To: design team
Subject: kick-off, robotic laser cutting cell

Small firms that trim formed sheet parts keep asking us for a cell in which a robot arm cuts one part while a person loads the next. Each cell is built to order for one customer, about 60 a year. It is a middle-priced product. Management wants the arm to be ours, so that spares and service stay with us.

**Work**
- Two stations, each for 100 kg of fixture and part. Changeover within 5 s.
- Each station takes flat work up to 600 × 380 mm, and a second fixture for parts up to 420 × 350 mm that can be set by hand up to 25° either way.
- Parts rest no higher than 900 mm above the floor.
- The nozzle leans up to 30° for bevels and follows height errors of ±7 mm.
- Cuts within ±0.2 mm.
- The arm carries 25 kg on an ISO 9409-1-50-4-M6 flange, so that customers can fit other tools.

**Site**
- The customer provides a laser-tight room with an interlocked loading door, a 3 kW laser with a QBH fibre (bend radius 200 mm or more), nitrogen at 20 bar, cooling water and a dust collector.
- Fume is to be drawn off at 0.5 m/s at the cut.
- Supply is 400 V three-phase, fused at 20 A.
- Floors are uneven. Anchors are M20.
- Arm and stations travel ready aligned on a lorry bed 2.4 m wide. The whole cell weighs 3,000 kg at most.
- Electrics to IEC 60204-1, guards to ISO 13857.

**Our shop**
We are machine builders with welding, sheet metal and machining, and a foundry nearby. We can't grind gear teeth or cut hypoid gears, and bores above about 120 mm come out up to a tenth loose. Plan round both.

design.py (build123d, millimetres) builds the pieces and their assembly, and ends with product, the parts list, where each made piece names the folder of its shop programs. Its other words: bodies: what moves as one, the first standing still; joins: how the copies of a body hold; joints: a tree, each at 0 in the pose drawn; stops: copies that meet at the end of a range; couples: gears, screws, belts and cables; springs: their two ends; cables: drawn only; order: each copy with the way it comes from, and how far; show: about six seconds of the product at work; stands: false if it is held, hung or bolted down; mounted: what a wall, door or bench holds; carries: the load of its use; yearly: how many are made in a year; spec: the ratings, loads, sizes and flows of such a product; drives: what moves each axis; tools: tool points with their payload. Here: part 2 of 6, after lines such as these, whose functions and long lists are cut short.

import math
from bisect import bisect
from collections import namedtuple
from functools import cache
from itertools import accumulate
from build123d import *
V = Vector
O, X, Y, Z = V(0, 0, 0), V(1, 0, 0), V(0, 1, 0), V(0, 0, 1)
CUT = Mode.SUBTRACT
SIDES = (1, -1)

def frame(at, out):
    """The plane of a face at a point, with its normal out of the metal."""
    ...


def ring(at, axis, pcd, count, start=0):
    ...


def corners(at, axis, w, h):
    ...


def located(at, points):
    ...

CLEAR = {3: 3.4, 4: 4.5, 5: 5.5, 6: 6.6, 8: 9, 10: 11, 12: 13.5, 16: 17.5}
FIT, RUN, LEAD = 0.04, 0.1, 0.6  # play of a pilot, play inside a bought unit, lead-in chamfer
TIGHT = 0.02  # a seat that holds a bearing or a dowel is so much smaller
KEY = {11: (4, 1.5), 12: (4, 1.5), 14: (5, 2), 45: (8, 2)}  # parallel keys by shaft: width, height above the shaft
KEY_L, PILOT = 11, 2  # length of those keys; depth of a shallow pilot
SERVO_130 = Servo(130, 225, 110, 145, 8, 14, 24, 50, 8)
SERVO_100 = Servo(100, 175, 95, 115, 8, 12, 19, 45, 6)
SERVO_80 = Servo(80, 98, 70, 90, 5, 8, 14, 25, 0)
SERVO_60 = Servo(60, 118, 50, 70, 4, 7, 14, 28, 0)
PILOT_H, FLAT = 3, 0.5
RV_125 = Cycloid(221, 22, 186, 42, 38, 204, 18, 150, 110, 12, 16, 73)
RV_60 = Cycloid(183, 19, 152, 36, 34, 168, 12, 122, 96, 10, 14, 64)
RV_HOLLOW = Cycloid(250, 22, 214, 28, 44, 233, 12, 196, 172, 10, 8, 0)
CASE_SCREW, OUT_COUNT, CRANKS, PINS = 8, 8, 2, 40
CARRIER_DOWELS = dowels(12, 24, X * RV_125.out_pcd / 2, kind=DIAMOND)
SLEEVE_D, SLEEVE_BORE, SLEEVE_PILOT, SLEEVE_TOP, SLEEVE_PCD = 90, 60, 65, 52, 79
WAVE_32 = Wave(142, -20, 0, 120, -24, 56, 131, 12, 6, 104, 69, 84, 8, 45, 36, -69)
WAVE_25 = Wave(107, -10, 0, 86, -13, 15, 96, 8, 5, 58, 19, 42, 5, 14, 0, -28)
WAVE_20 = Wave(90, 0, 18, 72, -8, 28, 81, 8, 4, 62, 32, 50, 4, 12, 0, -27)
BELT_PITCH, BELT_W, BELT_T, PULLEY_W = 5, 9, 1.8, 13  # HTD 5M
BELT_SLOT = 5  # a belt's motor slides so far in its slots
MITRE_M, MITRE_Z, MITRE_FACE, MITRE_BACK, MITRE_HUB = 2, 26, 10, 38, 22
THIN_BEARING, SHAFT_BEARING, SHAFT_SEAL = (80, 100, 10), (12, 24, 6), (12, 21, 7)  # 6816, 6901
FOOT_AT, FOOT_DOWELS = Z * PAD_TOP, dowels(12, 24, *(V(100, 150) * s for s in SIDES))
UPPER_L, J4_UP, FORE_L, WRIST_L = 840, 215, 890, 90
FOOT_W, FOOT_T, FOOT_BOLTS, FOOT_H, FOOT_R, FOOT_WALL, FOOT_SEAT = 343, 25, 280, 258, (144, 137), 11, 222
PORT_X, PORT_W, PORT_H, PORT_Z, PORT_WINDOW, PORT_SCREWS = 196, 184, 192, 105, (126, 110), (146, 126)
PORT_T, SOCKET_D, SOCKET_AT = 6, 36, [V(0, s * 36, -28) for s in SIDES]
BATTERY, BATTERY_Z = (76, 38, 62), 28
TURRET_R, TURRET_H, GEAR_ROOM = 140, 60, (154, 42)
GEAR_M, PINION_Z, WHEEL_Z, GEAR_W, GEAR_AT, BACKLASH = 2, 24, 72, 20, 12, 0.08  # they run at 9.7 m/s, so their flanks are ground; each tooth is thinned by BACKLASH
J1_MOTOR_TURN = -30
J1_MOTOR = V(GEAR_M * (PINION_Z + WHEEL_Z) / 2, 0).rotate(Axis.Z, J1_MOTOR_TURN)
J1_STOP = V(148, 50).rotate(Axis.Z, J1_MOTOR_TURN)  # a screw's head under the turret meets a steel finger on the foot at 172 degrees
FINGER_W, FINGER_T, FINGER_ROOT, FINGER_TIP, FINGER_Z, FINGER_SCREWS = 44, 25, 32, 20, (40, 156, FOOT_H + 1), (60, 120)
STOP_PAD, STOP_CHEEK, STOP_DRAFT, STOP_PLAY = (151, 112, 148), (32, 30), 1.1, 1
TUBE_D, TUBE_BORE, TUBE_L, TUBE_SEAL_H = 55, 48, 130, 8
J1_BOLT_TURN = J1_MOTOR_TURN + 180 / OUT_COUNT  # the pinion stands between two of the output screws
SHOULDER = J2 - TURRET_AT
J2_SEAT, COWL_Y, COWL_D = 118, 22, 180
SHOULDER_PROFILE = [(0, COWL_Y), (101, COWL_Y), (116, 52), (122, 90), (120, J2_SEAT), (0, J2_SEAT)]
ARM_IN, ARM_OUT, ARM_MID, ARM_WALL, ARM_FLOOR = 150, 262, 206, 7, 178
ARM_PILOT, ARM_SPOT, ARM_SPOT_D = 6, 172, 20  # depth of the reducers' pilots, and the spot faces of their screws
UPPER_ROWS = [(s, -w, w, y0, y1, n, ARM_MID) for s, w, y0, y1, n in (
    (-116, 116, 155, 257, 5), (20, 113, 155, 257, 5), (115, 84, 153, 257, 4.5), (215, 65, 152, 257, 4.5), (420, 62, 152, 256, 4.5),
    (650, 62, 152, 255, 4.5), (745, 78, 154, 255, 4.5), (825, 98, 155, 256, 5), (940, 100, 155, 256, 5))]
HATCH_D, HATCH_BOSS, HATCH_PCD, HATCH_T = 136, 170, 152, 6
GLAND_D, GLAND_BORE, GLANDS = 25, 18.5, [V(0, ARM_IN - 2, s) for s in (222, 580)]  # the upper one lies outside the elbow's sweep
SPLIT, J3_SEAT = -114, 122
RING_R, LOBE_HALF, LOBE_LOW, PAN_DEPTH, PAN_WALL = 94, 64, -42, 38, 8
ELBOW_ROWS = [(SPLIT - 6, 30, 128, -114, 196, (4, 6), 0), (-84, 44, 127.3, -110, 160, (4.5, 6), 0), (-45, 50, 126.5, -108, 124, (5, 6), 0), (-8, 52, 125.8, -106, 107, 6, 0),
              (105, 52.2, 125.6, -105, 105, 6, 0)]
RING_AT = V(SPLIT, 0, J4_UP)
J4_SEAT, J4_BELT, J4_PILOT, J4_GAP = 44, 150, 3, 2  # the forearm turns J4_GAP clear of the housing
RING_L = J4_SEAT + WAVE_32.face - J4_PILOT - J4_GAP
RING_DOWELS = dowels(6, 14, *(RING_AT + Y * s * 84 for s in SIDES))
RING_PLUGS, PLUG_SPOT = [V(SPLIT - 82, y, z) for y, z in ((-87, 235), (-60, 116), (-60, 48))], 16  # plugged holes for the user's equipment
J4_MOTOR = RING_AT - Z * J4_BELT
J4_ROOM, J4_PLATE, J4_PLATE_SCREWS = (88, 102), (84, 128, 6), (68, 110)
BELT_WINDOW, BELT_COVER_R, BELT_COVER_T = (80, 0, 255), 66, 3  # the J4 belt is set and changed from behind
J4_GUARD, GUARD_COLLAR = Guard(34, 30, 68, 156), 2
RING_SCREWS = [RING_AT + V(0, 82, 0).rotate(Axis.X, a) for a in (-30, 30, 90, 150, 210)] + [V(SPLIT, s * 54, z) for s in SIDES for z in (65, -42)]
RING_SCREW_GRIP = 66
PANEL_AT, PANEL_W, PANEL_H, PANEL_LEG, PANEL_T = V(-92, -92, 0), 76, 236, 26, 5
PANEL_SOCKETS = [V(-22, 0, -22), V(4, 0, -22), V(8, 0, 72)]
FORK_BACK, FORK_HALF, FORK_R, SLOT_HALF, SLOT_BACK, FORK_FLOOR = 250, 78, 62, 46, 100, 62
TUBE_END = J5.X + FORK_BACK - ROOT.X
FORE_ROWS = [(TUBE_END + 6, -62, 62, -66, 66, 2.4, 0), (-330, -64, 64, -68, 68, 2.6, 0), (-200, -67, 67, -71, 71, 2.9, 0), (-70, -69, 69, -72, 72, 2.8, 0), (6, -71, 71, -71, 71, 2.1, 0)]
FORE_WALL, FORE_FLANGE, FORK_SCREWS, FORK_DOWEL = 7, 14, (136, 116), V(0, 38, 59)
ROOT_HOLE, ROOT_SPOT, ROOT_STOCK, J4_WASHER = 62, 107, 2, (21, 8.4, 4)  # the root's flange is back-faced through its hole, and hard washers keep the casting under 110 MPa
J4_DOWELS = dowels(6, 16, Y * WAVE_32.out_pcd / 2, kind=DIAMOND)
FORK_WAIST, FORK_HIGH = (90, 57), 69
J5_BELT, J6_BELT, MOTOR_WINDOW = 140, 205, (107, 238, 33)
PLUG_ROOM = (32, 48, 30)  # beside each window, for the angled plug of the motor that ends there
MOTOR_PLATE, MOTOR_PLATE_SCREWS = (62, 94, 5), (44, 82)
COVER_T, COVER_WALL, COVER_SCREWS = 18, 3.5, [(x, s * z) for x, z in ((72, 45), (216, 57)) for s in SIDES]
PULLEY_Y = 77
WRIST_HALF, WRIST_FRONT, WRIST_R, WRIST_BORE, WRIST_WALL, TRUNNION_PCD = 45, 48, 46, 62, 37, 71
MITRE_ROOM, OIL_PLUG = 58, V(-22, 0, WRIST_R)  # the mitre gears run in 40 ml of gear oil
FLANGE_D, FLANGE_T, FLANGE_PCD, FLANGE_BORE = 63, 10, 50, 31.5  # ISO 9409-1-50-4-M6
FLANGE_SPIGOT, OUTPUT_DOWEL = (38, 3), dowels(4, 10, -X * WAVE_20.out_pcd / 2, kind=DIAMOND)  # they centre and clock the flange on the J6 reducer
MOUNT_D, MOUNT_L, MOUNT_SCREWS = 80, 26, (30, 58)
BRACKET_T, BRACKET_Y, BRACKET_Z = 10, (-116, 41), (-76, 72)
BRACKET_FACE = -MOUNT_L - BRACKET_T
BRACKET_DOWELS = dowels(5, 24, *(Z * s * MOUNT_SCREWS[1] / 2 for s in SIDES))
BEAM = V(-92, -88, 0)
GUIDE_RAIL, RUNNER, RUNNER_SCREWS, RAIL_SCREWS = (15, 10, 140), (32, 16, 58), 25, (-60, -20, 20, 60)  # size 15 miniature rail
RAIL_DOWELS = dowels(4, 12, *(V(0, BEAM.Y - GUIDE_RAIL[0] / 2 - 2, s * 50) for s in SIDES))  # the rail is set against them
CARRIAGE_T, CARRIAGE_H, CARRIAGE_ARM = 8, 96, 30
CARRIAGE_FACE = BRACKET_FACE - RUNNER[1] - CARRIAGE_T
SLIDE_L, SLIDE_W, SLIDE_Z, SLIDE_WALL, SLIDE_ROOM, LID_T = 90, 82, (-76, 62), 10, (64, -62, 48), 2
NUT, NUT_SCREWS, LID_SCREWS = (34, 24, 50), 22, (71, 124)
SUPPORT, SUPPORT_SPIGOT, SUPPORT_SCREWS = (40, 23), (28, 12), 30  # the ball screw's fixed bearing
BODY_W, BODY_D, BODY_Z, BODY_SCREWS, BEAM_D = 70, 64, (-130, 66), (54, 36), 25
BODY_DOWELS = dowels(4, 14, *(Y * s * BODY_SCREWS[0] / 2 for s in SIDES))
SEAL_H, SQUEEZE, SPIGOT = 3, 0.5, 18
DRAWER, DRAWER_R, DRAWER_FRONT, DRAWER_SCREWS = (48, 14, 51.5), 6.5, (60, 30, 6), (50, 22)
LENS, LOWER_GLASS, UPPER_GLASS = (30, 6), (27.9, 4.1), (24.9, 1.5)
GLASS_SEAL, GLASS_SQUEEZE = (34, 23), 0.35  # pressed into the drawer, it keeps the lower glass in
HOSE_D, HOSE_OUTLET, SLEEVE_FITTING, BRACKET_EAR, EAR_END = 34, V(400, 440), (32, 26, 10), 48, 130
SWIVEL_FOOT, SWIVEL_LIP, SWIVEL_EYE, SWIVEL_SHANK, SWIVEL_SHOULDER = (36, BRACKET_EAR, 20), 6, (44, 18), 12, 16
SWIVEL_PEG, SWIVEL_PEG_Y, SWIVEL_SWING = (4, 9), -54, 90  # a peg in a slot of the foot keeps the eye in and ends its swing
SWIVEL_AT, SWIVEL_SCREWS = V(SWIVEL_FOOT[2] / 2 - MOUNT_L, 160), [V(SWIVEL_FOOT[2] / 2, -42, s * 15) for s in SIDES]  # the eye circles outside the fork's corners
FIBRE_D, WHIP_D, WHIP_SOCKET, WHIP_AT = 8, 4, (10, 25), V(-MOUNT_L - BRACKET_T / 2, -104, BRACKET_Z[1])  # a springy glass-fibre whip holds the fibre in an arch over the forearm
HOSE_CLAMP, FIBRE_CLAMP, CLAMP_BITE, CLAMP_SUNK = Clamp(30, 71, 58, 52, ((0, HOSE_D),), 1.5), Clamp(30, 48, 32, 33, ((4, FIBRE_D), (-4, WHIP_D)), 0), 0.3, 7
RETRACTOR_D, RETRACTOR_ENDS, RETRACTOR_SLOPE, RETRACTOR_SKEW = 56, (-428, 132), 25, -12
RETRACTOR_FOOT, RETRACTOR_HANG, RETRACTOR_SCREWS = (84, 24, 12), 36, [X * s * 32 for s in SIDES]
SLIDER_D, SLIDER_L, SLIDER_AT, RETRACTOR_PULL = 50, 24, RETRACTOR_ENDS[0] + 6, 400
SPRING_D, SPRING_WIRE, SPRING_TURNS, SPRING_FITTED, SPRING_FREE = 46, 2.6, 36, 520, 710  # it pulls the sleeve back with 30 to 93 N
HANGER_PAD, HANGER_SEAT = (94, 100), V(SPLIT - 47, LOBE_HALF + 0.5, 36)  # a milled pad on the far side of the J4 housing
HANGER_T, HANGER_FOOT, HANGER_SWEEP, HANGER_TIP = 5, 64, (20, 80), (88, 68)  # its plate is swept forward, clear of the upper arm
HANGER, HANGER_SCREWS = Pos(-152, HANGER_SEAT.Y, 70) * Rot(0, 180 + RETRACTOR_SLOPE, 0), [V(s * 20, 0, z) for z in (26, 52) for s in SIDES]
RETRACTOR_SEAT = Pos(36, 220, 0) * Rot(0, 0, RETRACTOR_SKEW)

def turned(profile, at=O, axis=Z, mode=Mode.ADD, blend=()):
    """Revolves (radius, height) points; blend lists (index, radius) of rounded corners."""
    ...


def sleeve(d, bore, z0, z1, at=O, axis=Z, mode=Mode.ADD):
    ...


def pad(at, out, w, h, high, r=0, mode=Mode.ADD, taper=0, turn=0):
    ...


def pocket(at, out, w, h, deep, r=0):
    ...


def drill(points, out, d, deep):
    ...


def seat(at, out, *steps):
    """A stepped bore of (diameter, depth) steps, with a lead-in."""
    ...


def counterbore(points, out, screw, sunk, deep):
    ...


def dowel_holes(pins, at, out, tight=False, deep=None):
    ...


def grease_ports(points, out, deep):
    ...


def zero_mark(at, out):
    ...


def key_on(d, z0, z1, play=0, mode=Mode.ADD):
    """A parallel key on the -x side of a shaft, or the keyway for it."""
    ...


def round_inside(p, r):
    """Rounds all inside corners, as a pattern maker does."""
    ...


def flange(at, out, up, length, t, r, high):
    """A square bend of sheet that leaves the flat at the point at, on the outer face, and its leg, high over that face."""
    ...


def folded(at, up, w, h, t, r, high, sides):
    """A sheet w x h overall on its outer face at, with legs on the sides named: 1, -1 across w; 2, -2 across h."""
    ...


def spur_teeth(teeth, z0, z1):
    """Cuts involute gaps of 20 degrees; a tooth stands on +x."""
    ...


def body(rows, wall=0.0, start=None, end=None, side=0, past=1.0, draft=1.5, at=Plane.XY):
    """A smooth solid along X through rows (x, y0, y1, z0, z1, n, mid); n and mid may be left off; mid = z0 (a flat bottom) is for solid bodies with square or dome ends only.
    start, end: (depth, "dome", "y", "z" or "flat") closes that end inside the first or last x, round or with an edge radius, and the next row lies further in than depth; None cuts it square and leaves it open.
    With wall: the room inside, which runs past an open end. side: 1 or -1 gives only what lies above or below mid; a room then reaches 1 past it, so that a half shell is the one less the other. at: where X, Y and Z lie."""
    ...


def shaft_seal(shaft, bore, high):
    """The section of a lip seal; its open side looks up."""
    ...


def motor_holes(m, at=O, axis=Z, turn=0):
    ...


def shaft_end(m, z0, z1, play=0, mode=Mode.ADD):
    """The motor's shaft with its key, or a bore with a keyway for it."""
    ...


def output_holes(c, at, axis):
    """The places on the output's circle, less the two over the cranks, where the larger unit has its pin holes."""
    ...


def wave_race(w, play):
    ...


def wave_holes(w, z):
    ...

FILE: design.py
@cache
def make_wave_case(w):
    with BuildPart() as p:
        sleeve(w.pilot - FIT, w.shaft + RUN, w.back, w.front)
        sleeve(w.flange, w.pilot - 1, w.z0, w.z1)
        turned([(0, w.back + 3), (w.out / 2 + RUN / 2, w.back + 3), *wave_race(w, RUN / 2), (w.out / 2 + RUN / 2, w.front), (0, w.front)], mode=CUT)
        drill(wave_holes(w, w.z1), Z, CLEAR[w.screw], w.z1 - w.z0)
    return p.part


@cache
def make_wave_output(w):
    r, hole, web = (w.out - FIT) / 2, (w.shaft + RUN) / 2 * bool(w.bore), w.face - 2 * w.out_screw - 5
    with BuildPart() as p:
        turned([(r - 1.5, w.back + 4), (r, w.back + 4), *wave_race(w, -FIT / 2), (r, w.face), (hole, w.face), (hole, web), (r - 1.5, web)])
        drill(ring(Z * w.face, Z, w.out_pcd, OUT_COUNT, 22.5), Z, w.out_screw, 2 * w.out_screw + 3)
    return p.part


def make_j4_output():
    with BuildPart() as p:
        add(make_wave_output(WAVE_32))
        drill(ring(Z * WAVE_32.face, Z, WAVE_32.out_pcd, 2), Z, J4_DOWELS.slip, J4_DOWELS.length / 2 + 2)
    return p.part


def make_j6_output():
    with BuildPart() as p:
        add(make_wave_output(WAVE_20))
        seat(Z * WAVE_20.face, Z, (FLANGE_SPIGOT[0], FLANGE_SPIGOT[1] + 0.5))
        dowel_holes(OUTPUT_DOWEL, Z * WAVE_20.face, Z)
    return p.part


@cache
def make_wave_input(w, shoulder=None):
    with BuildPart() as p:
        sleeve(w.shaft, w.bore, w.tail, w.face - 4 if w.bore else w.back + 12)
        sleeve(w.out - 3 - RUN - FIT, w.shaft - 1, w.back + 3 + RUN, w.back + 12)
        pad(V(w.shaft - FLAT, 0, w.tail), Z, w.shaft, w.shaft, w.back - w.tail - 1, mode=CUT)
        key_on(w.shaft, w.tail + 1, w.tail + 1 + KEY_L)
        if shoulder:
            sleeve(w.shaft + 3.5, w.bore, shoulder, w.back - 0.5)
    return p.part


# ---- Belts, pulleys and mitre gears


def pulley_r(teeth):
    return teeth * BELT_PITCH / (2 * math.pi) - 0.57


@cache
def make_pulley(teeth, bore, flanged=False, hub=0):
    """Only a motor's pulley has flanges, so the belt slides onto the driven one from the side. The key drives; the set screw holds it along the shaft."""
    r, rim = pulley_r(teeth), (PULLEY_W - BELT_W) / 2 - 0.5
    with BuildPart() as p:
        with BuildSketch():
            Circle(r)
            with PolarLocations(r - 0.6, teeth):
                Circle(1.5, mode=CUT)
        extrude(amount=PULLEY_W)
        if flanged:
            sleeve(2 * r + 4, 0, 0, rim)
            sleeve(2 * r + 4, 0, PULLEY_W - rim, PULLEY_W)
        if hub:
            sleeve(bore + 3.5, 0, -hub, 0)
        sleeve(bore + FIT / 2, 0, -hub, PULLEY_W, mode=CUT)
        key_on(bore, -hub, PULLEY_W, FIT / 2, CUT)
        drill([V(r, 0, PULLEY_W / 2)], X, 4, r)
    return p.part


@cache
def make_belt(teeth, span):
    """The motor's pulley is at x = span."""
    with BuildPart() as p:
        with BuildSketch(Plane.XY.offset((PULLEY_W - BELT_W) / 2)):
            for grow, mode in ((BELT_T, Mode.ADD), (0, CUT)):
                small, large = (pulley_r(z) + grow for z in teeth)
                a = math.degrees(math.acos((large - small) / span))
                touch = lambda x, r, s: V(x, 0) + V(r, 0).rotate(Axis.Z, s * a)
                with BuildLine() as loop:
                    ThreePointArc(touch(0, large, 1), (-large, 0), touch(0, large, -1))
                    ThreePointArc(touch(span, small, 1), (span + small, 0), touch(span, small, -1))
                    for s in SIDES:
                        Line(touch(0, large, s), touch(span, small, s))
                make_face(mode=mode)
        extrude(amount=BELT_W, dir=Z)
    return p.part


@cache
def make_mitre_gear(bore, hub, phase):  # the Zerol teeth are drawn straight
    """The apex of the pitch cone is the origin, the hub points up; phase turns the teeth, in pitches."""
    r, s = MITRE_M * MITRE_Z / 2, math.sqrt(0.5)
    small = 1 - MITRE_FACE * s / r
    cone = lambda h, f: (f * (r + h * s), f * (r - h * s))
    root, tip = -1.3 * MITRE_M, 0.9 * MITRE_M
    flank = [(root - 0.3, 0.92), (-0.5 * MITRE_M, 0.86), (0, 0.73), (0.5 * MITRE_M, 0.55), (tip, 0.38)]
    tooth = lambda f: Wire.make_polygon([(cone(h, f)[0], side * w * MITRE_M * f, cone(h, f)[1]) for side, way in ((1, flank), (-1, flank[::-1])) for h, w in way])
    with BuildPart() as p:
        turned([(bore / 2 + FIT / 4, cone(root, small)[1]), cone(root, small - 0.004), cone(root, 1.004), (hub / 2, 30), (hub / 2, MITRE_BACK - 1),
                (bore / 2 + 1.75, MITRE_BACK - 1), (bore / 2 + 1.75, MITRE_BACK), (bore / 2 + FIT / 4, MITRE_BACK)])
        one = Solid.make_loft([tooth(small), tooth(1)], ruled=True)
        with PolarLocations(0, MITRE_Z, phase * 360 / MITRE_Z):
            add(one)
        key_on(bore, 0, MITRE_BACK, FIT / 2, CUT)
        drill([V(hub / 2, 0, MITRE_BACK - 4)], X, 4, hub / 2)
    return p.part


# ---- Foot

STOP_SIDE = Rot(0, 0, 180 + math.degrees(math.atan2(J1_STOP.Y, J1_STOP.X))) * Pos(STOP_PAD[0], 0, 0)
FINGER_SEAT = STOP_SIDE * Rot(0, -STOP_DRAFT, 0)
STOP_OUT, FINGER_HOLES = Plane(FINGER_SEAT).x_dir, located(FINGER_SEAT, [Z * z for z in FINGER_SCREWS])


def skin_foot():
    with BuildPart() as p:
        turned([(0, 0), (FOOT_R[0], 0), (FOOT_R[1], FOOT_H), (0, FOOT_H)])
        pad(V(PORT_X / 2 + 2.8, 0, 0), Z, PORT_X + 5.6, PORT_W, PORT_H, 16, taper=1.1)
        fillet(p.edges().filter_by(lambda e: abs(e.center().Z - PORT_H) < 0.01 and e.center().X > 0 and e.geom_type == GeomType.LINE), 6)
        pad(O, Z, FOOT_W, FOOT_W, FOOT_T, 50, taper=2)
        round_inside(p, 6)
        with BuildSketch(Plane(STOP_SIDE)) as stop:
            RectangleRounded(*STOP_PAD[:2], 10, align=(Align.MAX, Align.CENTER))
        extrude(stop.sketch, STOP_PAD[2], taper=STOP_DRAFT)
        with BuildSketch(Plane(STOP_SIDE)) as cheeks:
            with GridLocations(0, FINGER_W + 2 * STOP_PLAY + STOP_CHEEK[1], 1, 2):
                RectangleRounded(*STOP_CHEEK, 5)
        extrude(cheeks.sketch, STOP_PAD[2], taper=STOP_DRAFT)
    return p.part


def room_foot():
    with BuildPart() as p:
        r0, r1 = (r - FOOT_WALL for r in FOOT_R)
        turned([(0, 0), (r0, 0), (r1 + 2, FOOT_SEAT - 26), (RV_HOLLOW.pilot / 2 - 3, FOOT_SEAT - 24), (RV_HOLLOW.pilot / 2 - 3, FOOT_SEAT + 3),
                (RV_HOLLOW.flange / 2 - 2, FOOT_SEAT + 3), (RV_HOLLOW.flange / 2 - 2, FOOT_H), (0, FOOT_H)], blend=[(2, 8)])
        pad(V(PORT_X / 2, 0, 0), Z, PORT_X - 2 * FOOT_WALL, PORT_W - 2 * FOOT_WALL - 4, PORT_H - FOOT_WALL, 8, taper=1.5)
        pad(V(PORT_X - 20, 0, PORT_Z), X, *PORT_WINDOW, 40, 12)
    return p.part


FOOT_HOLES, FOOT_SPOT = corners(Z * (FOOT_T - 2), Z, FOOT_BOLTS, FOOT_BOLTS), 36
J1_CASE_HOLES = ring(Z * FOOT_SEAT, Z, RV_HOLLOW.pcd, RV_HOLLOW.count, 15)
PORT = V(PORT_X, 0, PORT_Z)


def make_foot():
    with BuildPart() as p:
        add(skin_foot())
        add(room_foot(), mode=CUT)
        pad(PORT, X, FOOT_W, 2 * FOOT_H, 20, mode=CUT)
        seat(Z * FOOT_H, Z, (RV_HOLLOW.flange + 2, FOOT_H - FOOT_SEAT), (RV_HOLLOW.pilot, FOOT_H - FOOT_SEAT + 30))
        drill(J1_CASE_HOLES, Z, CASE_SCREW, 26)
        drill([at + Z * 2 for at in FOOT_HOLES], Z, FOOT_SPOT, 2)
        drill(FOOT_HOLES, Z, CLEAR[16], FOOT_T)
        drill(corners(PORT, X, *PORT_SCREWS), X, 6, 10)
        drill(FINGER_HOLES, STOP_OUT, 10, 25)
        dowel_holes(FOOT_DOWELS, O, -Z)
        zero_mark(V(0, FOOT_R[1], FOOT_H - 10), Y)
    return p.part


def make_stop_finger():
    """Its back lies on x = 0. The taper spreads the bend over its length."""
    foot, root, tip = FINGER_Z
    side = [*((FINGER_W / 2 + z * math.tan(math.radians(STOP_DRAFT)), z) for z in (foot, root - 10)), (FINGER_ROOT / 2, root), (FINGER_TIP / 2, tip)]
    with BuildPart() as p:
        with BuildSketch(Plane.YZ) as plan:
            Polygon(*side, *[(-y, z) for y, z in reversed(side)], align=None)
            fillet(plan.vertices().filter_by(lambda v: v.Y < tip), 12)
            fillet(plan.vertices().group_by(Axis.Y)[-1], 3)
        extrude(amount=FINGER_T)
        counterbore([V(FINGER_T, 0, z) for z in FINGER_SCREWS], X, 10, 10, FINGER_T)
        drill([Z * z for z in FINGER_SCREWS], -X, 10 + 2 * STOP_PLAY, FINGER_T)  # so that the cheeks take the blow, and not the screws
    return p.part


def make_connector_plate():
    with BuildPart() as p:
        pad(O, X, PORT_SCREWS[0] + 16, PORT_SCREWS[1] + 18, PORT_T, 8)
        drill(corners(X * PORT_T, X, *PORT_SCREWS), X, CLEAR[6], PORT_T)
        drill([at + X * PORT_T for at in SOCKET_AT], X, SOCKET_D, PORT_T)
        drill([V(PORT_T, s * (BATTERY[0] / 2 + 7), BATTERY_Z) for s in SIDES], X, 4, PORT_T)
    return p.part


def make_battery():
    with BuildPart() as p:
        pad(O, -X, *BATTERY, 6)
        pad(O, -X, BATTERY[0] + 26, 16, 3, 4)
        drill([V(0, s * (BATTERY[0] / 2 + 7), 0) for s in SIDES], X, CLEAR[4], 3)
    return p.part


# ---- Turret

J1_MOTOR_HOLES = motor_holes(SERVO_130, J1_MOTOR + Z * TURRET_H, Z, J1_MOTOR_TURN)
PINION_ROOM = GEAR_M * PINION_Z + 12
GREASE_PORTS = [V(62, 0, TURRET_H - 2).rotate(Axis.Z, a) for a in (190, 255)]  # inlet and vent of J1
J2_MOTOR = SHOULDER + Y * (J2_SEAT - RV_125.motor)
J2_GREASE = [J2_MOTOR + Z * s * 78 for s in SIDES]  # beside the motor


@cache
def skin_turret():
    with BuildPart() as p:
        turned([(0, 0), (TURRET_R, 0), (TURRET_R - 2, TURRET_H - 8), (70, TURRET_H - 2), (0, TURRET_H - 2)], blend=[(2, 16)])
        pad(J1_MOTOR, Z, SERVO_130.frame + 8, SERVO_130.frame + 8, TURRET_H, 16, taper=1.5, turn=J1_MOTOR_TURN)
        with BuildSketch(Plane.XY.offset(8)):  # the neck flows from the disc into the shoulder
            with Locations((-38, 66)):
                RectangleRounded(130, 70, 30)
        with BuildSketch(Plane.XY.offset(70)):
            with Locations((-58, 74)):
                RectangleRounded(184, 80, 30)
        with BuildSketch(Plane.XY.offset(SHOULDER.Z - 14)):
            with Locations((SHOULDER.X, 77)):
                RectangleRounded(232, 76, 30)
        loft()
        turned(SHOULDER_PROFILE, SHOULDER, Y, blend=[(1, 6), (2, 120), (3, 120)])
    return p.part


def make_turret():
    with BuildPart() as p:
        add(skin_turret())
        seat(O, -Z, (RV_HOLLOW.carrier, 4), GEAR_ROOM)
        drill(ring(Z * 4, -Z, RV_HOLLOW.out_pcd, OUT_COUNT, -J1_BOLT_TURN), -Z, RV_HOLLOW.out_screw, 21)
        drill(GREASE_PORTS, Z, 8, TURRET_H)
        drill([O], -Z, TUBE_D, TURRET_H - 8)
        drill([O], -Z, TUBE_BORE, TURRET_H)
        seat(J1_MOTOR + Z * TURRET_H, Z, (SERVO_130.pilot, 5), (PINION_ROOM, TURRET_H - 8))
        drill(J1_MOTOR_HOLES, Z, SERVO_130.screw, 16)
        sleeve(RV_125.flange + 5, 0, J2_SEAT, J2_SEAT + 30, SHOULDER, Y, CUT)
        seat(SHOULDER + Y * J2_SEAT, Y, (RV_125.pilot, RV_125.back + 4), (SERVO_130.pilot, J2_SEAT))
        drill(ring(SHOULDER + Y * J2_SEAT, Y, RV_125.pcd, RV_125.count, 15), Y, CASE_SCREW, 18)
        seat(SHOULDER + Y * COWL_Y, -Y, (COWL_D, J2_MOTOR.Y - COWL_Y))
        drill(motor_holes(SERVO_130, J2_MOTOR, -Y), -Y, SERVO_130.screw, 16)
        grease_ports(J2_GREASE, -Y, RV_125.motor)
        drill([J1_STOP], -Z, 16, 33)
        zero_mark(V(0, TURRET_R, 8), Y)
        zero_mark(SHOULDER + V(0, J2_SEAT - 8, SHOULDER_PROFILE[4][0] + 1), Z)
    return p.part


PINION_R, WHEEL_R = GEAR_M * (PINION_Z + 2) / 2, GEAR_M * (WHEEL_Z + 2) / 2
PINION_HUB, PINION_L, PINION_SCREW = 40, 38, 30
PINION_BORE = SERVO_130.shaft + FIT
PINION = [(PINION_BORE / 2, 0), (PINION_R, 0), (PINION_R, GEAR_W + 2), (PINION_HUB / 2, GEAR_W + 2), (PINION_HUB / 2, PINION_L), (PINION_BORE / 2, PINION_L)]
WHEEL_BORE, TUBE_R = SLEEVE_PILOT + FIT, TUBE_D / 2 + 0.03
WHEEL = [(WHEEL_BORE / 2, 0), (WHEEL_R, 0), (WHEEL_R, GEAR_W), (WHEEL_BORE / 2, GEAR_W)]
CABLE_TUBE = [(TUBE_BORE / 2 + 1, 0), (TUBE_R - 1, 0), (TUBE_R, 3), (TUBE_R, TUBE_L - 1), (TUBE_R - 0.5, TUBE_L), (TUBE_BORE / 2, TUBE_L), (TUBE_BORE / 2, 1)]
TUBE_SEAL = shaft_seal(TUBE_D, WHEEL_BORE, TUBE_SEAL_H)


def make_grease_nipple():
    with BuildPart() as p:
        turned([(0, -6), (4, -6), (4, 0), (4, 4), (2.2, 7), (2.2, 8), (3.25, 9.5), (2.2, 12), (0, 12)])
        with BuildSketch():
            RegularPolygon(4.5, 6, major_radius=False)
        extrude(amount=4)
    return p.part


def make_j1_pinion():
    with BuildPart() as p:
        turned(PINION)
        spur_teeth(PINION_Z, 0, GEAR_W + 2)
        shaft_end(SERVO_130, 0, PINION_L, FIT, CUT)
        drill([V(-PINION_HUB / 2, 0, PINION_SCREW)], -X, 6, PINION_HUB / 2)
    return p.part


def make_centre_gear():
    with BuildPart() as p:
        turned(WHEEL)
        spur_teeth(WHEEL_Z, 0, GEAR_W)
        drill(ring(Z * GEAR_W, Z, SLEEVE_PCD, 6), Z, CLEAR[5], GEAR_W)
    return p.part


# ---- Upper arm: its origin is on J2

UPRIGHT = Plane(O, Z, Y)
ARM_ENDS = dict(start=(-UPPER_ROWS[0][0], "z"), end=(UPPER_ROWS[-1][2], "z"), at=UPRIGHT)
HUBS = ((O, RV_125), (Z * UPPER_L, RV_60))
ARM_RELIEF = ARM_IN + 14
ARM_VENTS = [at + V(s * 16, ARM_RELIEF, 0) for at, _ in HUBS for s in SIDES]  # they also take the screws that hold the casting on the machine

@cache
def skin_upper_arm():
    with BuildPart() as p:
        add(body(UPPER_ROWS, **ARM_ENDS))
        for at, c in HUBS:
            turned([(0, ARM_IN), (c.carrier / 2 + 14, ARM_IN), (c.carrier / 2 + 17, ARM_IN + 30), (0, ARM_IN + 30)], at, Y)
            turned([(0, ARM_OUT), (HATCH_BOSS / 2, ARM_OUT), (HATCH_BOSS / 2 + 3, ARM_OUT - 30), (0, ARM_OUT - 30)], at, Y)
            turned([(0, ARM_IN), (32, ARM_IN), (30, ARM_RELIEF), (0, ARM_RELIEF)], at, Y, CUT, [(2, 3)])
        for at in GLANDS:
            turned([(0, 0), (20, 0), (23, 14), (0, 14)], at, Y)
    return p.part


@cache
def room_upper_arm():
    with BuildPart() as p:
        add(body(UPPER_ROWS, ARM_WALL, **ARM_ENDS))
        for at, c in HUBS:
            turned([(0, ARM_IN), (c.carrier / 2 + 8, ARM_IN), (c.carrier / 2 + 3, ARM_FLOOR - 4), (0, ARM_FLOOR - 4)], at, Y, CUT)
            turned([(0, ARM_OUT), (HATCH_BOSS / 2 - 3, ARM_OUT), (HATCH_BOSS / 2 - 4, ARM_OUT - 20), (0, ARM_OUT - 20)], at, Y, CUT)
            sleeve(HATCH_D, 0, ARM_MID, ARM_OUT, at, Y)
    return p.part


def make_upper_arm():
    with BuildPart() as p:
        add(skin_upper_arm())
        add(room_upper_arm(), mode=CUT)
        for at, c in HUBS:
            seat(at + Y * ARM_IN, -Y, (c.carrier, ARM_PILOT))
            holes = output_holes(c, at + Y * ARM_SPOT, Y)
            drill(holes, -Y, ARM_SPOT_D, ARM_FLOOR - ARM_SPOT)
            drill(holes, Y, CLEAR[c.out_screw], ARM_SPOT - ARM_IN)
            drill(ring(at + Y * ARM_OUT, Y, HATCH_PCD, 6), Y, 5, 12)
        dowel_holes(CARRIER_DOWELS, Y * (ARM_IN + ARM_PILOT), -Y, tight=True, deep=ARM_FLOOR - ARM_IN)
        drill(GLANDS, -Y, GLAND_D, 20)
        drill(ARM_VENTS, -Y, 8.5, 12)
        for s in (135, UPPER_L - 125):
            zero_mark(V(0, ARM_IN + 3, s), -Y)
    return p.part


def make_hatch():
    with BuildPart() as p:
        sleeve(HATCH_BOSS - 2, 0, 0, HATCH_T)
        drill(ring(Z * HATCH_T, Z, HATCH_PCD, 6), Z, CLEAR[5], HATCH_T)
        drill(ring(O, -Z, HOSE_CLAMP.screws, 2), -Z, 6, HATCH_T)
    return p.part


# ---- Sleeve clamps and retractor; the sleeve runs along x


def clamp_holes(c, z=0):
    return [V(0, s * c.screws / 2, z) for s in SIDES]


def make_clamp_shell(c):
    """The shells meet on z = 0. A rib lies between two links of the sleeve."""
    with BuildPart() as p:
        pad(O, Z, c.long, c.wide, c.high / 2, 4)
        for y, d in c.bores:
            sleeve(d - CLAMP_BITE, 0, -c.long / 2, c.long / 2, Y * y, X, CUT)
            if c.rib:
                sleeve(d, d - 2 * c.rib, -c.rib, c.rib, Y * y, X)
        split(bisect_by=Plane.XY)
        counterbore(clamp_holes(c, c.high / 2), Z, 6, CLAMP_SUNK, c.high / 2)
    return p.part


def make_hanger():
    """Its plate lies on z = 0, its foot on y = 0."""
    tip, half, bend = RETRACTOR_SEAT.position, HANGER_FOOT / 2, 2 * HANGER_T
    sides = [[(s * half, bend), (s * half, HANGER_SWEEP[0]), (tip.X + s * HANGER_TIP[0] / 2, HANGER_SWEEP[1]), (tip.X + s * HANGER_TIP[0] / 2, tip.Y + HANGER_TIP[1] / 2)] for s in SIDES]
    with BuildPart() as p:
        with BuildSketch() as plan:
            Polygon(*sides[0], *reversed(sides[1]), align=None)
            fillet(plan.vertices().filter_by(lambda v: v.Y > bend + 1), 15)
        extrude(amount=HANGER_T)
        flange(Y * bend, -Y, Z, HANGER_FOOT, HANGER_T, HANGER_T, HANGER_FOOT)
        drill(HANGER_SCREWS, -Y, CLEAR[6], HANGER_T)
        drill(located(RETRACTOR_SEAT, RETRACTOR_SCREWS), -Z, CLEAR[6], HANGER_T)
        drill(located(RETRACTOR_SEAT, clamp_holes(FIBRE_CLAMP)), -Z, 6, HANGER_T)
    return p.part


RETRACTOR_TAPS = [at - Z * RETRACTOR_HANG for at in RETRACTOR_SCREWS]


def make_retractor():
    """The slider, which is locked on the sleeve, stops at the step in the tube's bore."""
    with BuildPart() as p:
        sleeve(RETRACTOR_D, 0, *RETRACTOR_ENDS, O, X)
        fillet(p.edges().filter_by(GeomType.CIRCLE), 4)
        pad(-Z * RETRACTOR_HANG, Z, *RETRACTOR_FOOT, 4)
        sleeve(HOSE_D + 3, 0, *RETRACTOR_ENDS, O, X, CUT)
        sleeve(SLIDER_D + 2 * RUN, 0, SLIDER_AT, SLIDER_AT + SLIDER_L + RETRACTOR_PULL, O, X, CUT)
        sleeve(SPRING_D + 1, 0, SLIDER_AT, SLIDER_AT + SLIDER_L + SPRING_FITTED, O, X, CUT)
        drill(RETRACTOR_TAPS, -Z, 6, 9)
    return p.part


def make_retractor_spring():
    high = SPRING_FITTED - SPRING_WIRE
    with BuildPart() as p:
        with BuildLine() as path:
            Helix(high / SPRING_TURNS, high, (SPRING_D - SPRING_WIRE) / 2, Z * SPRING_WIRE / 2)
        with BuildSketch(Plane(path.line @ 0, z_dir=path.line % 0)):
            Circle(SPRING_WIRE / 2)
        sweep(path=path.line, is_frenet=True)
    return p.part


def make_swivel_foot():
    """Its origin is the middle of the eye. Its lip lies against the end of the bracket's ear."""
    long, wide, high = SWIVEL_FOOT
    end = Y * (EAR_END + SWIVEL_LIP - SWIVEL_AT.Y)
    with BuildPart() as p:
        pad(end - V(high, long) / 2, X, long, wide, high, 3)
        pad(end - V(high, SWIVEL_LIP) / 2, -X, SWIVEL_LIP, wide - 2 * SWIVEL_LIP, SWIVEL_LIP)
        drill([end], Y, SWIVEL_SHANK + RUN, long)
        pocket(V(high / 2, SWIVEL_PEG_Y), X, SWIVEL_PEG[0] + RUN, wide, (high + SWIVEL_PEG[0]) / 2)
        drill(SWIVEL_SCREWS, X, CLEAR[6], high)
    return p.part


def make_swivel_eye():
    """The sleeve's fitting screws into it along x, and it swings about y."""
    d, thick = SWIVEL_EYE
    shoulder = SWIVEL_AT.Y - EAR_END - SWIVEL_LIP - RUN
    with BuildPart() as p:
        sleeve(d, 0, -thick / 2, thick / 2, O, X)
        sleeve(SWIVEL_SHOULDER, 0, 0, shoulder, O, -Y)
        sleeve(SWIVEL_SHANK, 0, shoulder, shoulder + SWIVEL_FOOT[0], O, -Y)
        sleeve(SWIVEL_PEG[0], 0, 0, SWIVEL_PEG[1], Y * SWIVEL_PEG_Y, X)
        drill([X * thick / 2], X, SLEEVE_FITTING[0], thick)
    return p.part


def make_whip_socket():
    d, high = WHIP_SOCKET
    with BuildPart() as p:
        turned([(0, -10), (2.5, -10), (2.5, 0), (d / 2, 0), (d / 2, high), (0, high)])
        drill([Z * high], Z, WHIP_D, high - 5)
    return p.part


# ---- Elbow: both castings have their origin on J3


def keyhole(x, inset=0):
    """The outline of the J4 ring and the lobe under it."""
    with BuildSketch(Plane.YZ.offset(x)) as plan:
        with Locations((0, J4_UP)):
            Circle(RING_R - inset)
        with Locations((0, (J4_UP + LOBE_LOW) / 2)):
            SlotCenterToCenter(J4_UP - LOBE_LOW, 2 * (LOBE_HALF - inset), rotation=90)
        fillet(plan.vertices().filter_by(lambda v: 100 < v.Y < J4_UP - 30), 60 + inset)
    return plan.sketch


J3_MOTOR, J3_SPOT = Y * (J3_SEAT - RV_60.motor), SERVO_100.frame + 8
J3_GREASE = [J3_MOTOR + V(0, -2, s * 66) for s in SIDES]
ELBOW_TOOLING = [at for at in ring(Y * J3_SEAT, Y, RV_60.pcd, RV_60.count, 15) if at.X > 70 or -30 < at.X < 0]  # drilled through, to hold the casting on the machine
# Cored chambers beside the reducer's boss, each with its duct to the pan
CHAMBER_Y, ELBOW_CHAMBERS = (66, 108), [([(-106, 30), (-46, 88), (-46, 104), (-106, 158)], 104, 44), ([(-106, -30), (-106, -94), (-42, -94)], -70, 24)]
PANEL_SCREWS = [V(-98, -LOBE_HALF + 2, z) for z in (0, 96)]
JUNCTION_AT, JUNCTION = V(SPLIT + PAN_DEPTH, -8, -74), (50, 26, 34)
PAN_BACK = X * (SPLIT + PAN_DEPTH)
WINDOW_AT, WINDOW_H = PAN_BACK + Z * sum(BELT_WINDOW[1:]) / 2, BELT_WINDOW[2] - BELT_WINDOW[1]
BELT_COVER_SCREWS = [PAN_BACK + V(0, s * y, z) for y, z in ((28, BELT_WINDOW[1] - 10), (54, J4_UP), (24, BELT_WINDOW[2] + 10)) for s in SIDES]
JUNCTION_SCREWS = [JUNCTION_AT + Y * s * (JUNCTION[0] / 2 + 5) for s in SIDES]


@cache
def skin_elbow():
    with BuildPart() as p:
        loft([keyhole(SPLIT), keyhole(SPLIT + PAN_DEPTH, 1.5)], ruled=True)
        fillet(p.edges().group_by(Axis.X)[-1], 9)
        add(body(ELBOW_ROWS, end=(ELBOW_ROWS[-1][0], "y"), draft=0))
        pad(RING_AT, -X, 600, 900, 20, mode=CUT)
    return p.part


def room_elbow():
    with BuildPart() as p:
        loft([keyhole(SPLIT, 19), keyhole(SPLIT + PAN_DEPTH - PAN_WALL, 20)], ruled=True)
        fillet(p.edges().group_by(Axis.X)[-1], 3)
        for points, duct_z, duct_h in ELBOW_CHAMBERS:
            with BuildSketch(Plane.XZ.offset(-CHAMBER_Y[0])):
                Polygon(*points, align=None)
                fillet(vertices(), 6)
            extrude(amount=CHAMBER_Y[1] - CHAMBER_Y[0], dir=Y)
            pad(V(SPLIT + 19, 10, duct_z), Y, 18, duct_h, CHAMBER_Y[0], 6)
    return p.part


def make_elbow():
    with BuildPart() as p:
        add(skin_elbow())
        add(room_elbow(), mode=CUT)
        pad(Y * J3_SEAT, Y, 400, 600, 20, mode=CUT)
        seat(Y * J3_SEAT, Y, (RV_60.pilot, RV_60.back + 4), (SERVO_100.pilot, RV_60.motor))
        drill(ring(Y * J3_SEAT, Y, RV_60.pcd, RV_60.count, 15), Y, CASE_SCREW, 20)
        drill(ELBOW_TOOLING, Y, 6.8, J3_SEAT - 40)
        pad(J3_MOTOR, -Y, J3_SPOT, J3_SPOT, 30, 11, CUT)
        drill(motor_holes(SERVO_100, J3_MOTOR, -Y), -Y, SERVO_100.screw, 17)
        drill(RING_SCREWS, -X, 6, 17)
        pocket(WINDOW_AT, X, BELT_WINDOW[0], WINDOW_H, PAN_WALL, 20)
        drill(BELT_COVER_SCREWS, X, 4, PAN_WALL)
        drill([JUNCTION_AT], X, 16, PAN_WALL)
        drill(JUNCTION_SCREWS, X, 4, PAN_WALL + 3)
        drill([at - Y * 3 for at in PANEL_SCREWS], -Y, 16, 3)
        drill(PANEL_SCREWS, -Y, 6, 14)
        drill(J3_GREASE, Y, PLUG_SPOT, 8)
        grease_ports(J3_GREASE, -Y, RV_60.motor)
        dowel_holes(RING_DOWELS, O, -X, tight=True)
        zero_mark(V(0, 100, ELBOW_ROWS[-1][3] - 1), -Z)
    return p.part


@cache
def skin_j4_housing():
    with BuildPart() as p:
        loft([keyhole(SPLIT), keyhole(SPLIT - RING_L, 2.5)], ruled=True)
        fillet(p.edges().group_by(Axis.X)[0], 12)
        pad(V(SPLIT, HANGER_SEAT.Y - 5, HANGER_SEAT.Z), -X, 20, HANGER_PAD[1], HANGER_PAD[0], 4, taper=1.2)
    return p.part


def room_j4_housing():
    side, deep = J4_ROOM
    with BuildPart() as p:
        pad(J4_MOTOR, -X, side, side + BELT_SLOT, deep, 8, taper=1.2)
        pad(V(SPLIT, 0, LOBE_LOW - 2), -X, side - 4, side - 4, deep, 30, taper=1.2)
        pad(V(SPLIT, 0, 10), -X, 30, 60, deep, taper=1.2)
    return p.part


def make_j4_housing():
    with BuildPart() as p:
        add(skin_j4_housing())
        add(room_j4_housing(), mode=CUT)
        seat(RING_AT, X, (WAVE_32.flange + 4, J4_SEAT), (WAVE_32.pilot, RING_L))
        drill(ring(RING_AT - X * J4_SEAT, X, WAVE_32.pcd, WAVE_32.count, 15), X, WAVE_32.screw, 16)
        counterbore([at - X * RING_L for at in RING_SCREWS], -X, 6, RING_L - RING_SCREW_GRIP, RING_L)
        drill(corners(J4_MOTOR, X, *J4_PLATE_SCREWS), X, 5, 13)
        dowel_holes(RING_DOWELS, O, X)
        drill(RING_PLUGS, Y, PLUG_SPOT, 8)
        drill(RING_PLUGS, -Y, 8, 10)
        pad(HANGER_SEAT, Y, *(size + 2 for size in HANGER_PAD), 10, mode=CUT)
        drill(located(HANGER, HANGER_SCREWS), Y, 6, 14)
        zero_mark(RING_AT + V(18 - RING_L, RING_R - 2, 0), Y)
    return p.part


def motor_plate(m, size, screws):
    """Slots let the motor slide to tension its belt."""
    pad(O, Z, *size, 5)
    drill([Z * size[2]], Z, m.pilot + 0.2, size[2])
    drill(motor_holes(m, Z * size[2]), Z, m.screw, size[2])


def make_j4_motor_plate():
    with BuildPart() as p:
        motor_plate(SERVO_80, J4_PLATE, J4_PLATE_SCREWS)
        with BuildSketch():
            with Locations(*corners(O, Z, *J4_PLATE_SCREWS)):
                SlotCenterToCenter(BELT_SLOT, CLEAR[5], rotation=90)
        extrude(amount=J4_PLATE[2], mode=CUT)
    return p.part


def make_belt_cover():
    with BuildPart() as p:
        with BuildSketch(Plane.YZ.offset(PAN_BACK.X)) as plan:
            with Locations((0, J4_UP)):
                Circle(BELT_COVER_R)
                RectangleRounded(BELT_WINDOW[0] + 6, J4_UP - BELT_WINDOW[1] + 20, 8, align=(Align.CENTER, Align.MAX))
                Circle(J4_GUARD.d / 2 + 0.5, mode=CUT)
        extrude(amount=BELT_COVER_T)
        drill(BELT_COVER_SCREWS, -X, CLEAR[4], BELT_COVER_T)
    return p.part


def make_guard(g):
    """Its collar lies on the reducer's output, at z = 0; the tube reaches down through the hollow shaft."""
    r, collar = g.bore / 2, g.collar / 2 - 0.2
    with BuildPart() as p:
        turned([(r + 0.8, -g.length), (g.d / 2 - LEAD, -g.length), (g.d / 2, LEAD - g.length), (g.d / 2, 0), (collar, 0), (collar, GUARD_COLLAR),
                (r + 0.8, GUARD_COLLAR), (r, GUARD_COLLAR - 1.5), (r, 1.5 - g.length)])
    return p.part


def make_junction():
    with BuildPart() as p:
        pad(O, X, *JUNCTION, 4)
        pad(O, X, JUNCTION[0] + 20, 12, 4, 4)
        drill([at - JUNCTION_AT + X * 4 for at in JUNCTION_SCREWS], X, CLEAR[4], 4)
    return p.part


def make_panel():
    with BuildPart() as p:
        folded(O, Y, PANEL_W, PANEL_H, PANEL_T, PANEL_T, PANEL_LEG, (2, -2))
        drill(PANEL_SOCKETS, -Y, 16, PANEL_T)
        drill([V(at.X - PANEL_AT.X, 0, at.Z) for at in PANEL_SCREWS], -Y, CLEAR[6], PANEL_T)
    return p.part


# ---- Forearm: its origin is the middle of its root

FORE_FRONT = X * TUBE_END
FORK_DOWELS = [FORK_DOWEL * s for s in SIDES]


@cache
def skin_forearm():
    with BuildPart() as p:
        add(body(FORE_ROWS))
        with BuildSketch(Plane.YZ.offset(TUBE_END)):
            Polygon(*[(a * y, b * z) for a, b, y, z in ((1, 1, FORK_HALF + 2, 0), (1, 1, FORK_HALF, FORK_HIGH), (-1, 1, FORK_HALF, FORK_HIGH),
                                                        (-1, 1, FORK_HALF + 2, 0), (-1, -1, FORK_HALF, FORK_HIGH), (1, -1, FORK_HALF, FORK_HIGH))], align=None)
            fillet(vertices().filter_by(lambda v: abs(v.Y) > 1), 14)
        extrude(amount=FORE_FLANGE, dir=X)
        pad(O, X, 200, 200, 20, mode=CUT)
    return p.part


def room_forearm():
    with BuildPart() as p:
        add(body(FORE_ROWS, FORE_WALL, past=10))
        pad(-X * (FORE_FLANGE + ROOT_STOCK), X, 200, 200, 60, mode=CUT)
        sleeve(56, 0, -FORE_FLANGE - ROOT_STOCK - 1, 0, O, X)
    return p.part


def make_forearm():
    with BuildPart() as p:
        add(skin_forearm())
        add(room_forearm(), mode=CUT)
        seat(O, X, (WAVE_32.out, J4_PILOT), (J4_GUARD.collar, J4_PILOT + GUARD_COLLAR), (ROOT_HOLE, FORE_FLANGE), (ROOT_SPOT, FORE_FLANGE + ROOT_STOCK + 1))
        dowel_holes(J4_DOWELS, -X * J4_PILOT, X, tight=True, deep=FORE_FLANGE)
        drill(ring(O, X, WAVE_32.out_pcd, OUT_COUNT, 22.5), X, CLEAR[WAVE_32.out_screw], FORE_FLANGE)
        drill(corners(FORE_FRONT, -X, *FORK_SCREWS), -X, CLEAR[8], FORE_FLANGE)
        drill([FORE_FRONT + at for at in FORK_DOWELS], -X, 6 + FIT / 2, 9)
        zero_mark(V(-FORE_FLANGE / 2, FORE_ROWS[-1][2], 0), Y)
    return p.part


# ---- Wrist: its pieces have their origin on the wrist centre


def fork_plan(y, inset=0, back=FORK_BACK):
    """The fork from the side: round at the front, with a waist."""
    r, (waist_x, waist) = FORK_R - inset, FORK_WAIST
    with BuildSketch(Plane.XZ.offset(-y)) as plan:
        with BuildLine():
            ThreePointArc((0, r), (-r, 0), (0, -r))
            for s in SIDES:
                FilletPolyline((0, s * r), (20, s * r), (waist_x, s * (waist - inset)), (185, s * (FORK_HIGH - inset)), (back, s * (FORK_HIGH - inset)), radius=150)
            Line((back, FORK_HIGH - inset), (back, inset - FORK_HIGH))
        make_face()
    return plan.sketch


def belt_room(y, high, grow=0):
    """The pocket beside each cheek, which the cover closes."""
    with BuildSketch(Plane.XZ.offset(-y)) as plan:
        Circle(WAVE_25.flange / 2 + 1 + grow)
        with Locations((60, 0)):
            Rectangle(120, 68 + 2 * grow)
        with Locations(((MOTOR_WINDOW[0] + MOTOR_WINDOW[1]) / 2, 0)):
            RectangleRounded(MOTOR_WINDOW[1] - MOTOR_WINDOW[0] + 6 + 2 * grow, MOTOR_PLATE[1] + 4 + 2 * grow, 7 + grow)
        fillet(plan.vertices().filter_by(lambda v: abs(abs(v.Y) - 34 - grow) < 0.01), 6)
    extrude(plan.sketch, high, dir=Y, mode=CUT)


WRIST_MOTORS = {1: V(J5_BELT, FORK_FLOOR, 0), -1: V(J6_BELT, -FORK_FLOOR, 0)}
PLUG_POCKETS = {s: (V(WRIST_MOTORS[-s].X, s * FORK_FLOOR, PLUG_ROOM[1] / 2), Y * s, *PLUG_ROOM, 6) for s in SIDES}


@cache
def skin_fork():
    with BuildPart() as p:
        loft([fork_plan(-FORK_HALF, 1.5), fork_plan(0), fork_plan(FORK_HALF, 1.5)], ruled=True)
    return p.part


def room_fork():
    """A wall parts the motors' room from the wrist's slot."""
    with BuildPart() as p:
        pad(V(MOTOR_WINDOW[0], 0, 0), X, 96, 98, MOTOR_WINDOW[1] - MOTOR_WINDOW[0], 16)
        pad(X * FORK_BACK, -X, 50, 84, 20, 20)
        pad(V(SLOT_BACK - 110, 0, -90), Z, 220, 2 * SLOT_HALF + 2, 180, 8)
    return p.part


def make_fork():
    with BuildPart() as p:
        add(skin_fork())
        add(room_fork(), mode=CUT)
        for s in SIDES:
            belt_room(s * FORK_FLOOR, s * (FORK_HALF - FORK_FLOOR))
            drill(corners(WRIST_MOTORS[s], Y, *MOTOR_PLATE_SCREWS), Y * s, 4, 10)
            drill([V(x, s * FORK_HALF, z) for x, z in COVER_SCREWS], Y * s, 4, 11)
            pocket(*PLUG_POCKETS[s])
        x0, x1, half = MOTOR_WINDOW
        pocket(V((x0 + x1) / 2, FORK_FLOOR, 0), Y, x1 - x0, 2 * half, 2 * FORK_FLOOR, 6)
        seat(Y * FORK_FLOOR, Y, (WAVE_25.pilot, FORK_FLOOR))
        drill(ring(Y * FORK_FLOOR, Y, WAVE_25.pcd, WAVE_25.count, 22.5), Y, WAVE_25.screw, 12)
        seat(-Y * FORK_FLOOR, -Y, (THIN_BEARING[1] - TIGHT, THIN_BEARING[2]), (THIN_BEARING[1] - 5, FORK_FLOOR))
        drill(corners(X * FORK_BACK, X, *FORK_SCREWS), X, 8, 19)
        drill([X * FORK_BACK + at for at in FORK_DOWELS], X, 6 - TIGHT, 7)
        zero_mark(V(0, -SLOT_HALF - 7, FORK_R - 1), Z)
    return p.part


def make_fork_cover():
    with BuildPart() as p:
        extrude(fork_plan(0, 1.5), COVER_T, dir=Y)
        fillet(p.edges().filter_by(Axis.Y).group_by(Axis.X)[-1], 12)
        chamfer(p.edges().group_by(Axis.Y)[-1], 6)
        belt_room(0, COVER_T - COVER_WALL, -2)
        pad(V(FORK_WAIST[0] + 34, COVER_T, 0), Y, 3, 2 * FORK_HIGH, -1, mode=CUT)  # crease across the waist
        counterbore([V(x, COVER_T, z) for x, z in COVER_SCREWS], Y, 4, COVER_T - 8, COVER_T)
    return p.part


def make_wrist_motor_plate():
    with BuildPart() as p:
        motor_plate(SERVO_60, MOTOR_PLATE, MOTOR_PLATE_SCREWS)
        with BuildSketch():
            with Locations(*corners(O, Z, *MOTOR_PLATE_SCREWS)):
                SlotCenterToCenter(BELT_SLOT, CLEAR[4])
        extrude(amount=MOTOR_PLATE[2], mode=CUT)
    return p.part


def make_wrist_housing():
    with BuildPart() as p:
        with BuildSketch(Plane.XZ):
            Circle(WRIST_R)
            Rectangle(WRIST_FRONT, 2 * WRIST_R, align=(Align.MAX, Align.CENTER))
        extrude(amount=WRIST_HALF, both=True)
        seat(-Y * WRIST_HALF, -Y, (WRIST_BORE, WRIST_HALF + WRIST_WALL))
        drill(ring(-Y * WRIST_HALF, -Y, TRUNNION_PCD, 4, 45), -Y, 4, 11)
        seat(Y * WRIST_HALF, Y, (WAVE_25.out, 2))
        drill(ring(Y * WRIST_HALF, Y, WAVE_25.out_pcd, OUT_COUNT, 22.5), Y, CLEAR[WAVE_25.out_screw], WRIST_HALF - WRIST_WALL)
        seat(-X * WRIST_FRONT, -X, (WAVE_20.pilot, 1 - WAVE_20.back), (MITRE_ROOM, WRIST_FRONT - 12))
        drill(ring(-X * WRIST_FRONT, -X, WAVE_20.pcd, WAVE_20.count, 22.5), -X, WAVE_20.screw, 10)
        grease_ports([OIL_PLUG], Z, WRIST_R)
        for at in (V(0, 7 - WRIST_HALF, WRIST_R), V(7 - WRIST_FRONT, 0, WRIST_R)):
            zero_mark(at, Z)
    return p.part


# The trunnion stands on the wrist housing's side face.
TRUNNION_L, TRUNNION_IN = PULLEY_Y - 5 - WRIST_HALF, WRIST_HALF - MITRE_BACK
RACE_R, RACE_W, JOURNAL_R = (SHAFT_BEARING[1] - TIGHT / 2) / 2, SHAFT_BEARING[2], THIN_BEARING[0] / 2 + 0.006
TRUNNION = [(RACE_R, -TRUNNION_IN), (WRIST_BORE / 2 - LEAD, -TRUNNION_IN), ((WRIST_BORE - FIT) / 2, LEAD - TRUNNION_IN), ((WRIST_BORE - FIT) / 2, 0),
            (JOURNAL_R - LEAD, 0), (JOURNAL_R, LEAD), (JOURNAL_R, FORK_FLOOR - WRIST_HALF), (43, FORK_FLOOR - WRIST_HALF), (43, TRUNNION_L),
            (RACE_R, TRUNNION_L), (RACE_R, TRUNNION_L - RACE_W), (SHAFT_SEAL[1] / 2, TRUNNION_L - RACE_W), (SHAFT_SEAL[1] / 2, RACE_W - TRUNNION_IN), (RACE_R, RACE_W - TRUNNION_IN)]
CROSS_Z = (22, PULLEY_Y + PULLEY_W)
CROSS_R = SHAFT_BEARING[0] / 2 + 0.004  # k5
CROSS_SHAFT = [(0, CROSS_Z[0]), (5.5, CROSS_Z[0]), (CROSS_R, CROSS_Z[0] + 0.5), (CROSS_R, CROSS_Z[1] - 0.5), (5.5, CROSS_Z[1]), (0, CROSS_Z[1])]
CROSS_FLATS, CROSS_FLAT_W = (MITRE_BACK - 4, PULLEY_Y + PULLEY_W / 2), 6
CROSS_KEYS, CROSS_KEY = ((CROSS_Z[0] + MITRE_BACK) / 2, PULLEY_Y + PULLEY_W / 2 - 1), (10, 4, 4)  # DIN 6885 A
KEY_FLOOR = SHAFT_BEARING[0] / 2 + KEY[SHAFT_BEARING[0]][1] - CROSS_KEY[2]
SPIGOT_R, SPIGOT_H, FLANGE_FLOOR = (FLANGE_SPIGOT[0] - FIT / 2) / 2, FLANGE_SPIGOT[1], 4
TOOL_FLANGE = [(0, -SPIGOT_H), (SPIGOT_R - LEAD, -SPIGOT_H), (SPIGOT_R, LEAD - SPIGOT_H), (SPIGOT_R, 0), (FLANGE_D / 2 - LEAD, 0), (FLANGE_D / 2, LEAD), (FLANGE_D / 2, FLANGE_T - LEAD),
               (FLANGE_D / 2 - LEAD, FLANGE_T), (FLANGE_BORE / 2 + LEAD, FLANGE_T), (FLANGE_BORE / 2, FLANGE_T - LEAD), (FLANGE_BORE / 2, FLANGE_FLOOR), (0, FLANGE_FLOOR)]


def make_trunnion():
    with BuildPart() as p:
        turned(TRUNNION)
        counterbore(ring(Z * TRUNNION_L, Z, TRUNNION_PCD, 4, 45), Z, 4, 5, TRUNNION_L)
    return p.part


def cross_key(at, mode=Mode.ADD):
    with BuildSketch(frame(at, -X)) as plan:
        SlotOverall(*CROSS_KEY[:2], rotation=90)
    extrude(plan.sketch, CROSS_KEY[2], mode=mode)


def make_cross_shaft():
    with BuildPart() as p:
        turned(CROSS_SHAFT)
        for z in CROSS_FLATS:
            pad(V(SHAFT_BEARING[0] / 2 - FLAT, 0, z), X, 12, CROSS_FLAT_W, 2, mode=CUT)
        for z in CROSS_KEYS:
            cross_key(V(-KEY_FLOOR, 0, z), CUT)
    return p.part


def make_cross_key():
    with BuildPart() as p:
        cross_key(O)
    return p.part


def make_tool_flange():
    with BuildPart() as p:
        turned(TOOL_FLANGE)
        counterbore(ring(Z * FLANGE_T, Z, WAVE_20.out_pcd, OUT_COUNT, 22.5), Z, 4, 5, FLANGE_T)
        drill(ring(Z * FLANGE_T, Z, FLANGE_PCD, 4, 45), Z, 6, FLANGE_T)
        drill([V(FLANGE_PCD / 2, 0, FLANGE_T)], Z, 6 - TIGHT, 7)
        dowel_holes(OUTPUT_DOWEL, O, -Z, tight=True)
        zero_mark(V(0, -FLANGE_D / 2, FLANGE_T / 2), -Y)
    return p.part


# ---- Cutting head

MOUNT_HOLES = corners(X * BRACKET_FACE, -X, *MOUNT_SCREWS)
RAIL_AT_HEAD = V(BRACKET_FACE, BEAM.Y, 0)

SLIDE_FRONT = V(BRACKET_FACE - SLIDE_L, 0, sum(SLIDE_Z) / 2)
SLIDE_MOTOR = V(BEAM.X, 0, SLIDE_Z[1])
SUPPORT_AT = V(BEAM.X, 0, SLIDE_ROOM[1])
SUPPORT_HOLES = corners(V(BEAM.X, 0, SLIDE_Z[0]), Z, SUPPORT_SCREWS, SUPPORT_SCREWS)
NUT_HOLES = [V(CARRIAGE_FACE, s * NUT_SCREWS / 2, 0) for s in SIDES]
BODY_FRONT = -X * BODY_D / 2
DRAWER_HOLES = [BODY_FRONT + V(0, *DRAWER_SCREWS) * s / 2 for s in SIDES]
LENS_SEAT, GLASS_SEAT = -LENS[1] / 2, (DRAWER[1] + RUN) / 2 - SEAL_H + GLASS_SQUEEZE - LOWER_GLASS[1]


def make_collision_mount():
    with BuildPart() as p:
        sleeve(MOUNT_D, 20, 0, MOUNT_L, O, -X)
        sleeve(FLANGE_BORE - FIT, 20, -3, 0, O, -X)
        sleeve(MOUNT_D + 1, MOUNT_D - 2, 12, 14, O, -X, CUT)
        counterbore(ring(-X * MOUNT_L, -X, FLANGE_PCD, 4, 45), -X, 6, MOUNT_L - 8, MOUNT_L)
        drill(corners(-X * MOUNT_L, -X, *MOUNT_SCREWS), -X, 6, 12)
        drill([Y * FLANGE_PCD / 2], X, 6, 7)
        dowel_holes(BRACKET_DOWELS, -X * MOUNT_L, -X, deep=9)
    return p.part


def make_head_bracket():
    with BuildPart() as p:
        with BuildSketch(Plane.YZ.offset(BRACKET_FACE)) as plan:
            with Locations((BRACKET_Y[0], BRACKET_Z[0])):
                Rectangle(BRACKET_Y[1] - BRACKET_Y[0], BRACKET_Z[1] - BRACKET_Z[0], align=Align.MIN)
            Rectangle(EAR_END, BRACKET_EAR, align=(Align.MIN, Align.CENTER))
            fillet(plan.vertices(), 6)
        extrude(amount=BRACKET_T)
        drill(MOUNT_HOLES, -X, CLEAR[6], BRACKET_T)
        drill([RAIL_AT_HEAD + Z * z for z in RAIL_SCREWS], -X, 3, BRACKET_T)
        for pins in (BRACKET_DOWELS, RAIL_DOWELS):
            dowel_holes(pins, X * BRACKET_FACE, -X, tight=True, deep=BRACKET_T)
        drill([SWIVEL_AT + at - X * SWIVEL_FOOT[2] for at in SWIVEL_SCREWS], X, 6, BRACKET_T)
        drill([WHIP_AT], Z, 5, 12)
    return p.part


def make_guide_rail():
    w, high, length = GUIDE_RAIL
    with BuildPart() as p:
        pad(O, -X, w, length, high)
        for s in SIDES:
            pad(V(-6, s * w / 2, 0), -X, 2, length, 2.5, mode=CUT)
        counterbore([V(-high, 0, z) for z in RAIL_SCREWS], -X, 3, 4.5, high)
    return p.part


def make_runner():
    w, high, length = RUNNER
    with BuildPart() as p:
        pad(-X * 4, -X, w, length, high - 4)
        pad(O, -X, GUIDE_RAIL[0] + RUN, length, GUIDE_RAIL[1] + RUN / 2, mode=CUT)
        for s in SIDES:
            pad(V(-6 - RUN / 2, s * (GUIDE_RAIL[0] + RUN) / 2, 0), -X, 2, length, 2.5 - RUN)
        drill(corners(-X * high, -X, RUNNER_SCREWS, RUNNER_SCREWS), -X, 3, 5.5)
    return p.part


def make_carriage():
    face = V(CARRIAGE_FACE, BEAM.Y, 0)
    with BuildPart() as p:
        with BuildSketch(Plane.YZ.offset(CARRIAGE_FACE)) as plan:
            with Locations((BEAM.Y, 0)):
                Rectangle(BODY_W, CARRIAGE_H)
                Rectangle(NUT[0] / 2 - BEAM.Y, CARRIAGE_ARM, align=(Align.MIN, Align.CENTER))
            fillet(plan.vertices(), 6)
        extrude(amount=CARRIAGE_T)
        counterbore(corners(face, -X, RUNNER_SCREWS, RUNNER_SCREWS), -X, 3, 4, CARRIAGE_T)
        drill(corners(face, -X, *BODY_SCREWS), -X, 5, CARRIAGE_T)
        drill(NUT_HOLES, -X, 4, CARRIAGE_T)
        dowel_holes(BODY_DOWELS, face, -X, tight=True, deep=CARRIAGE_T)
    return p.part
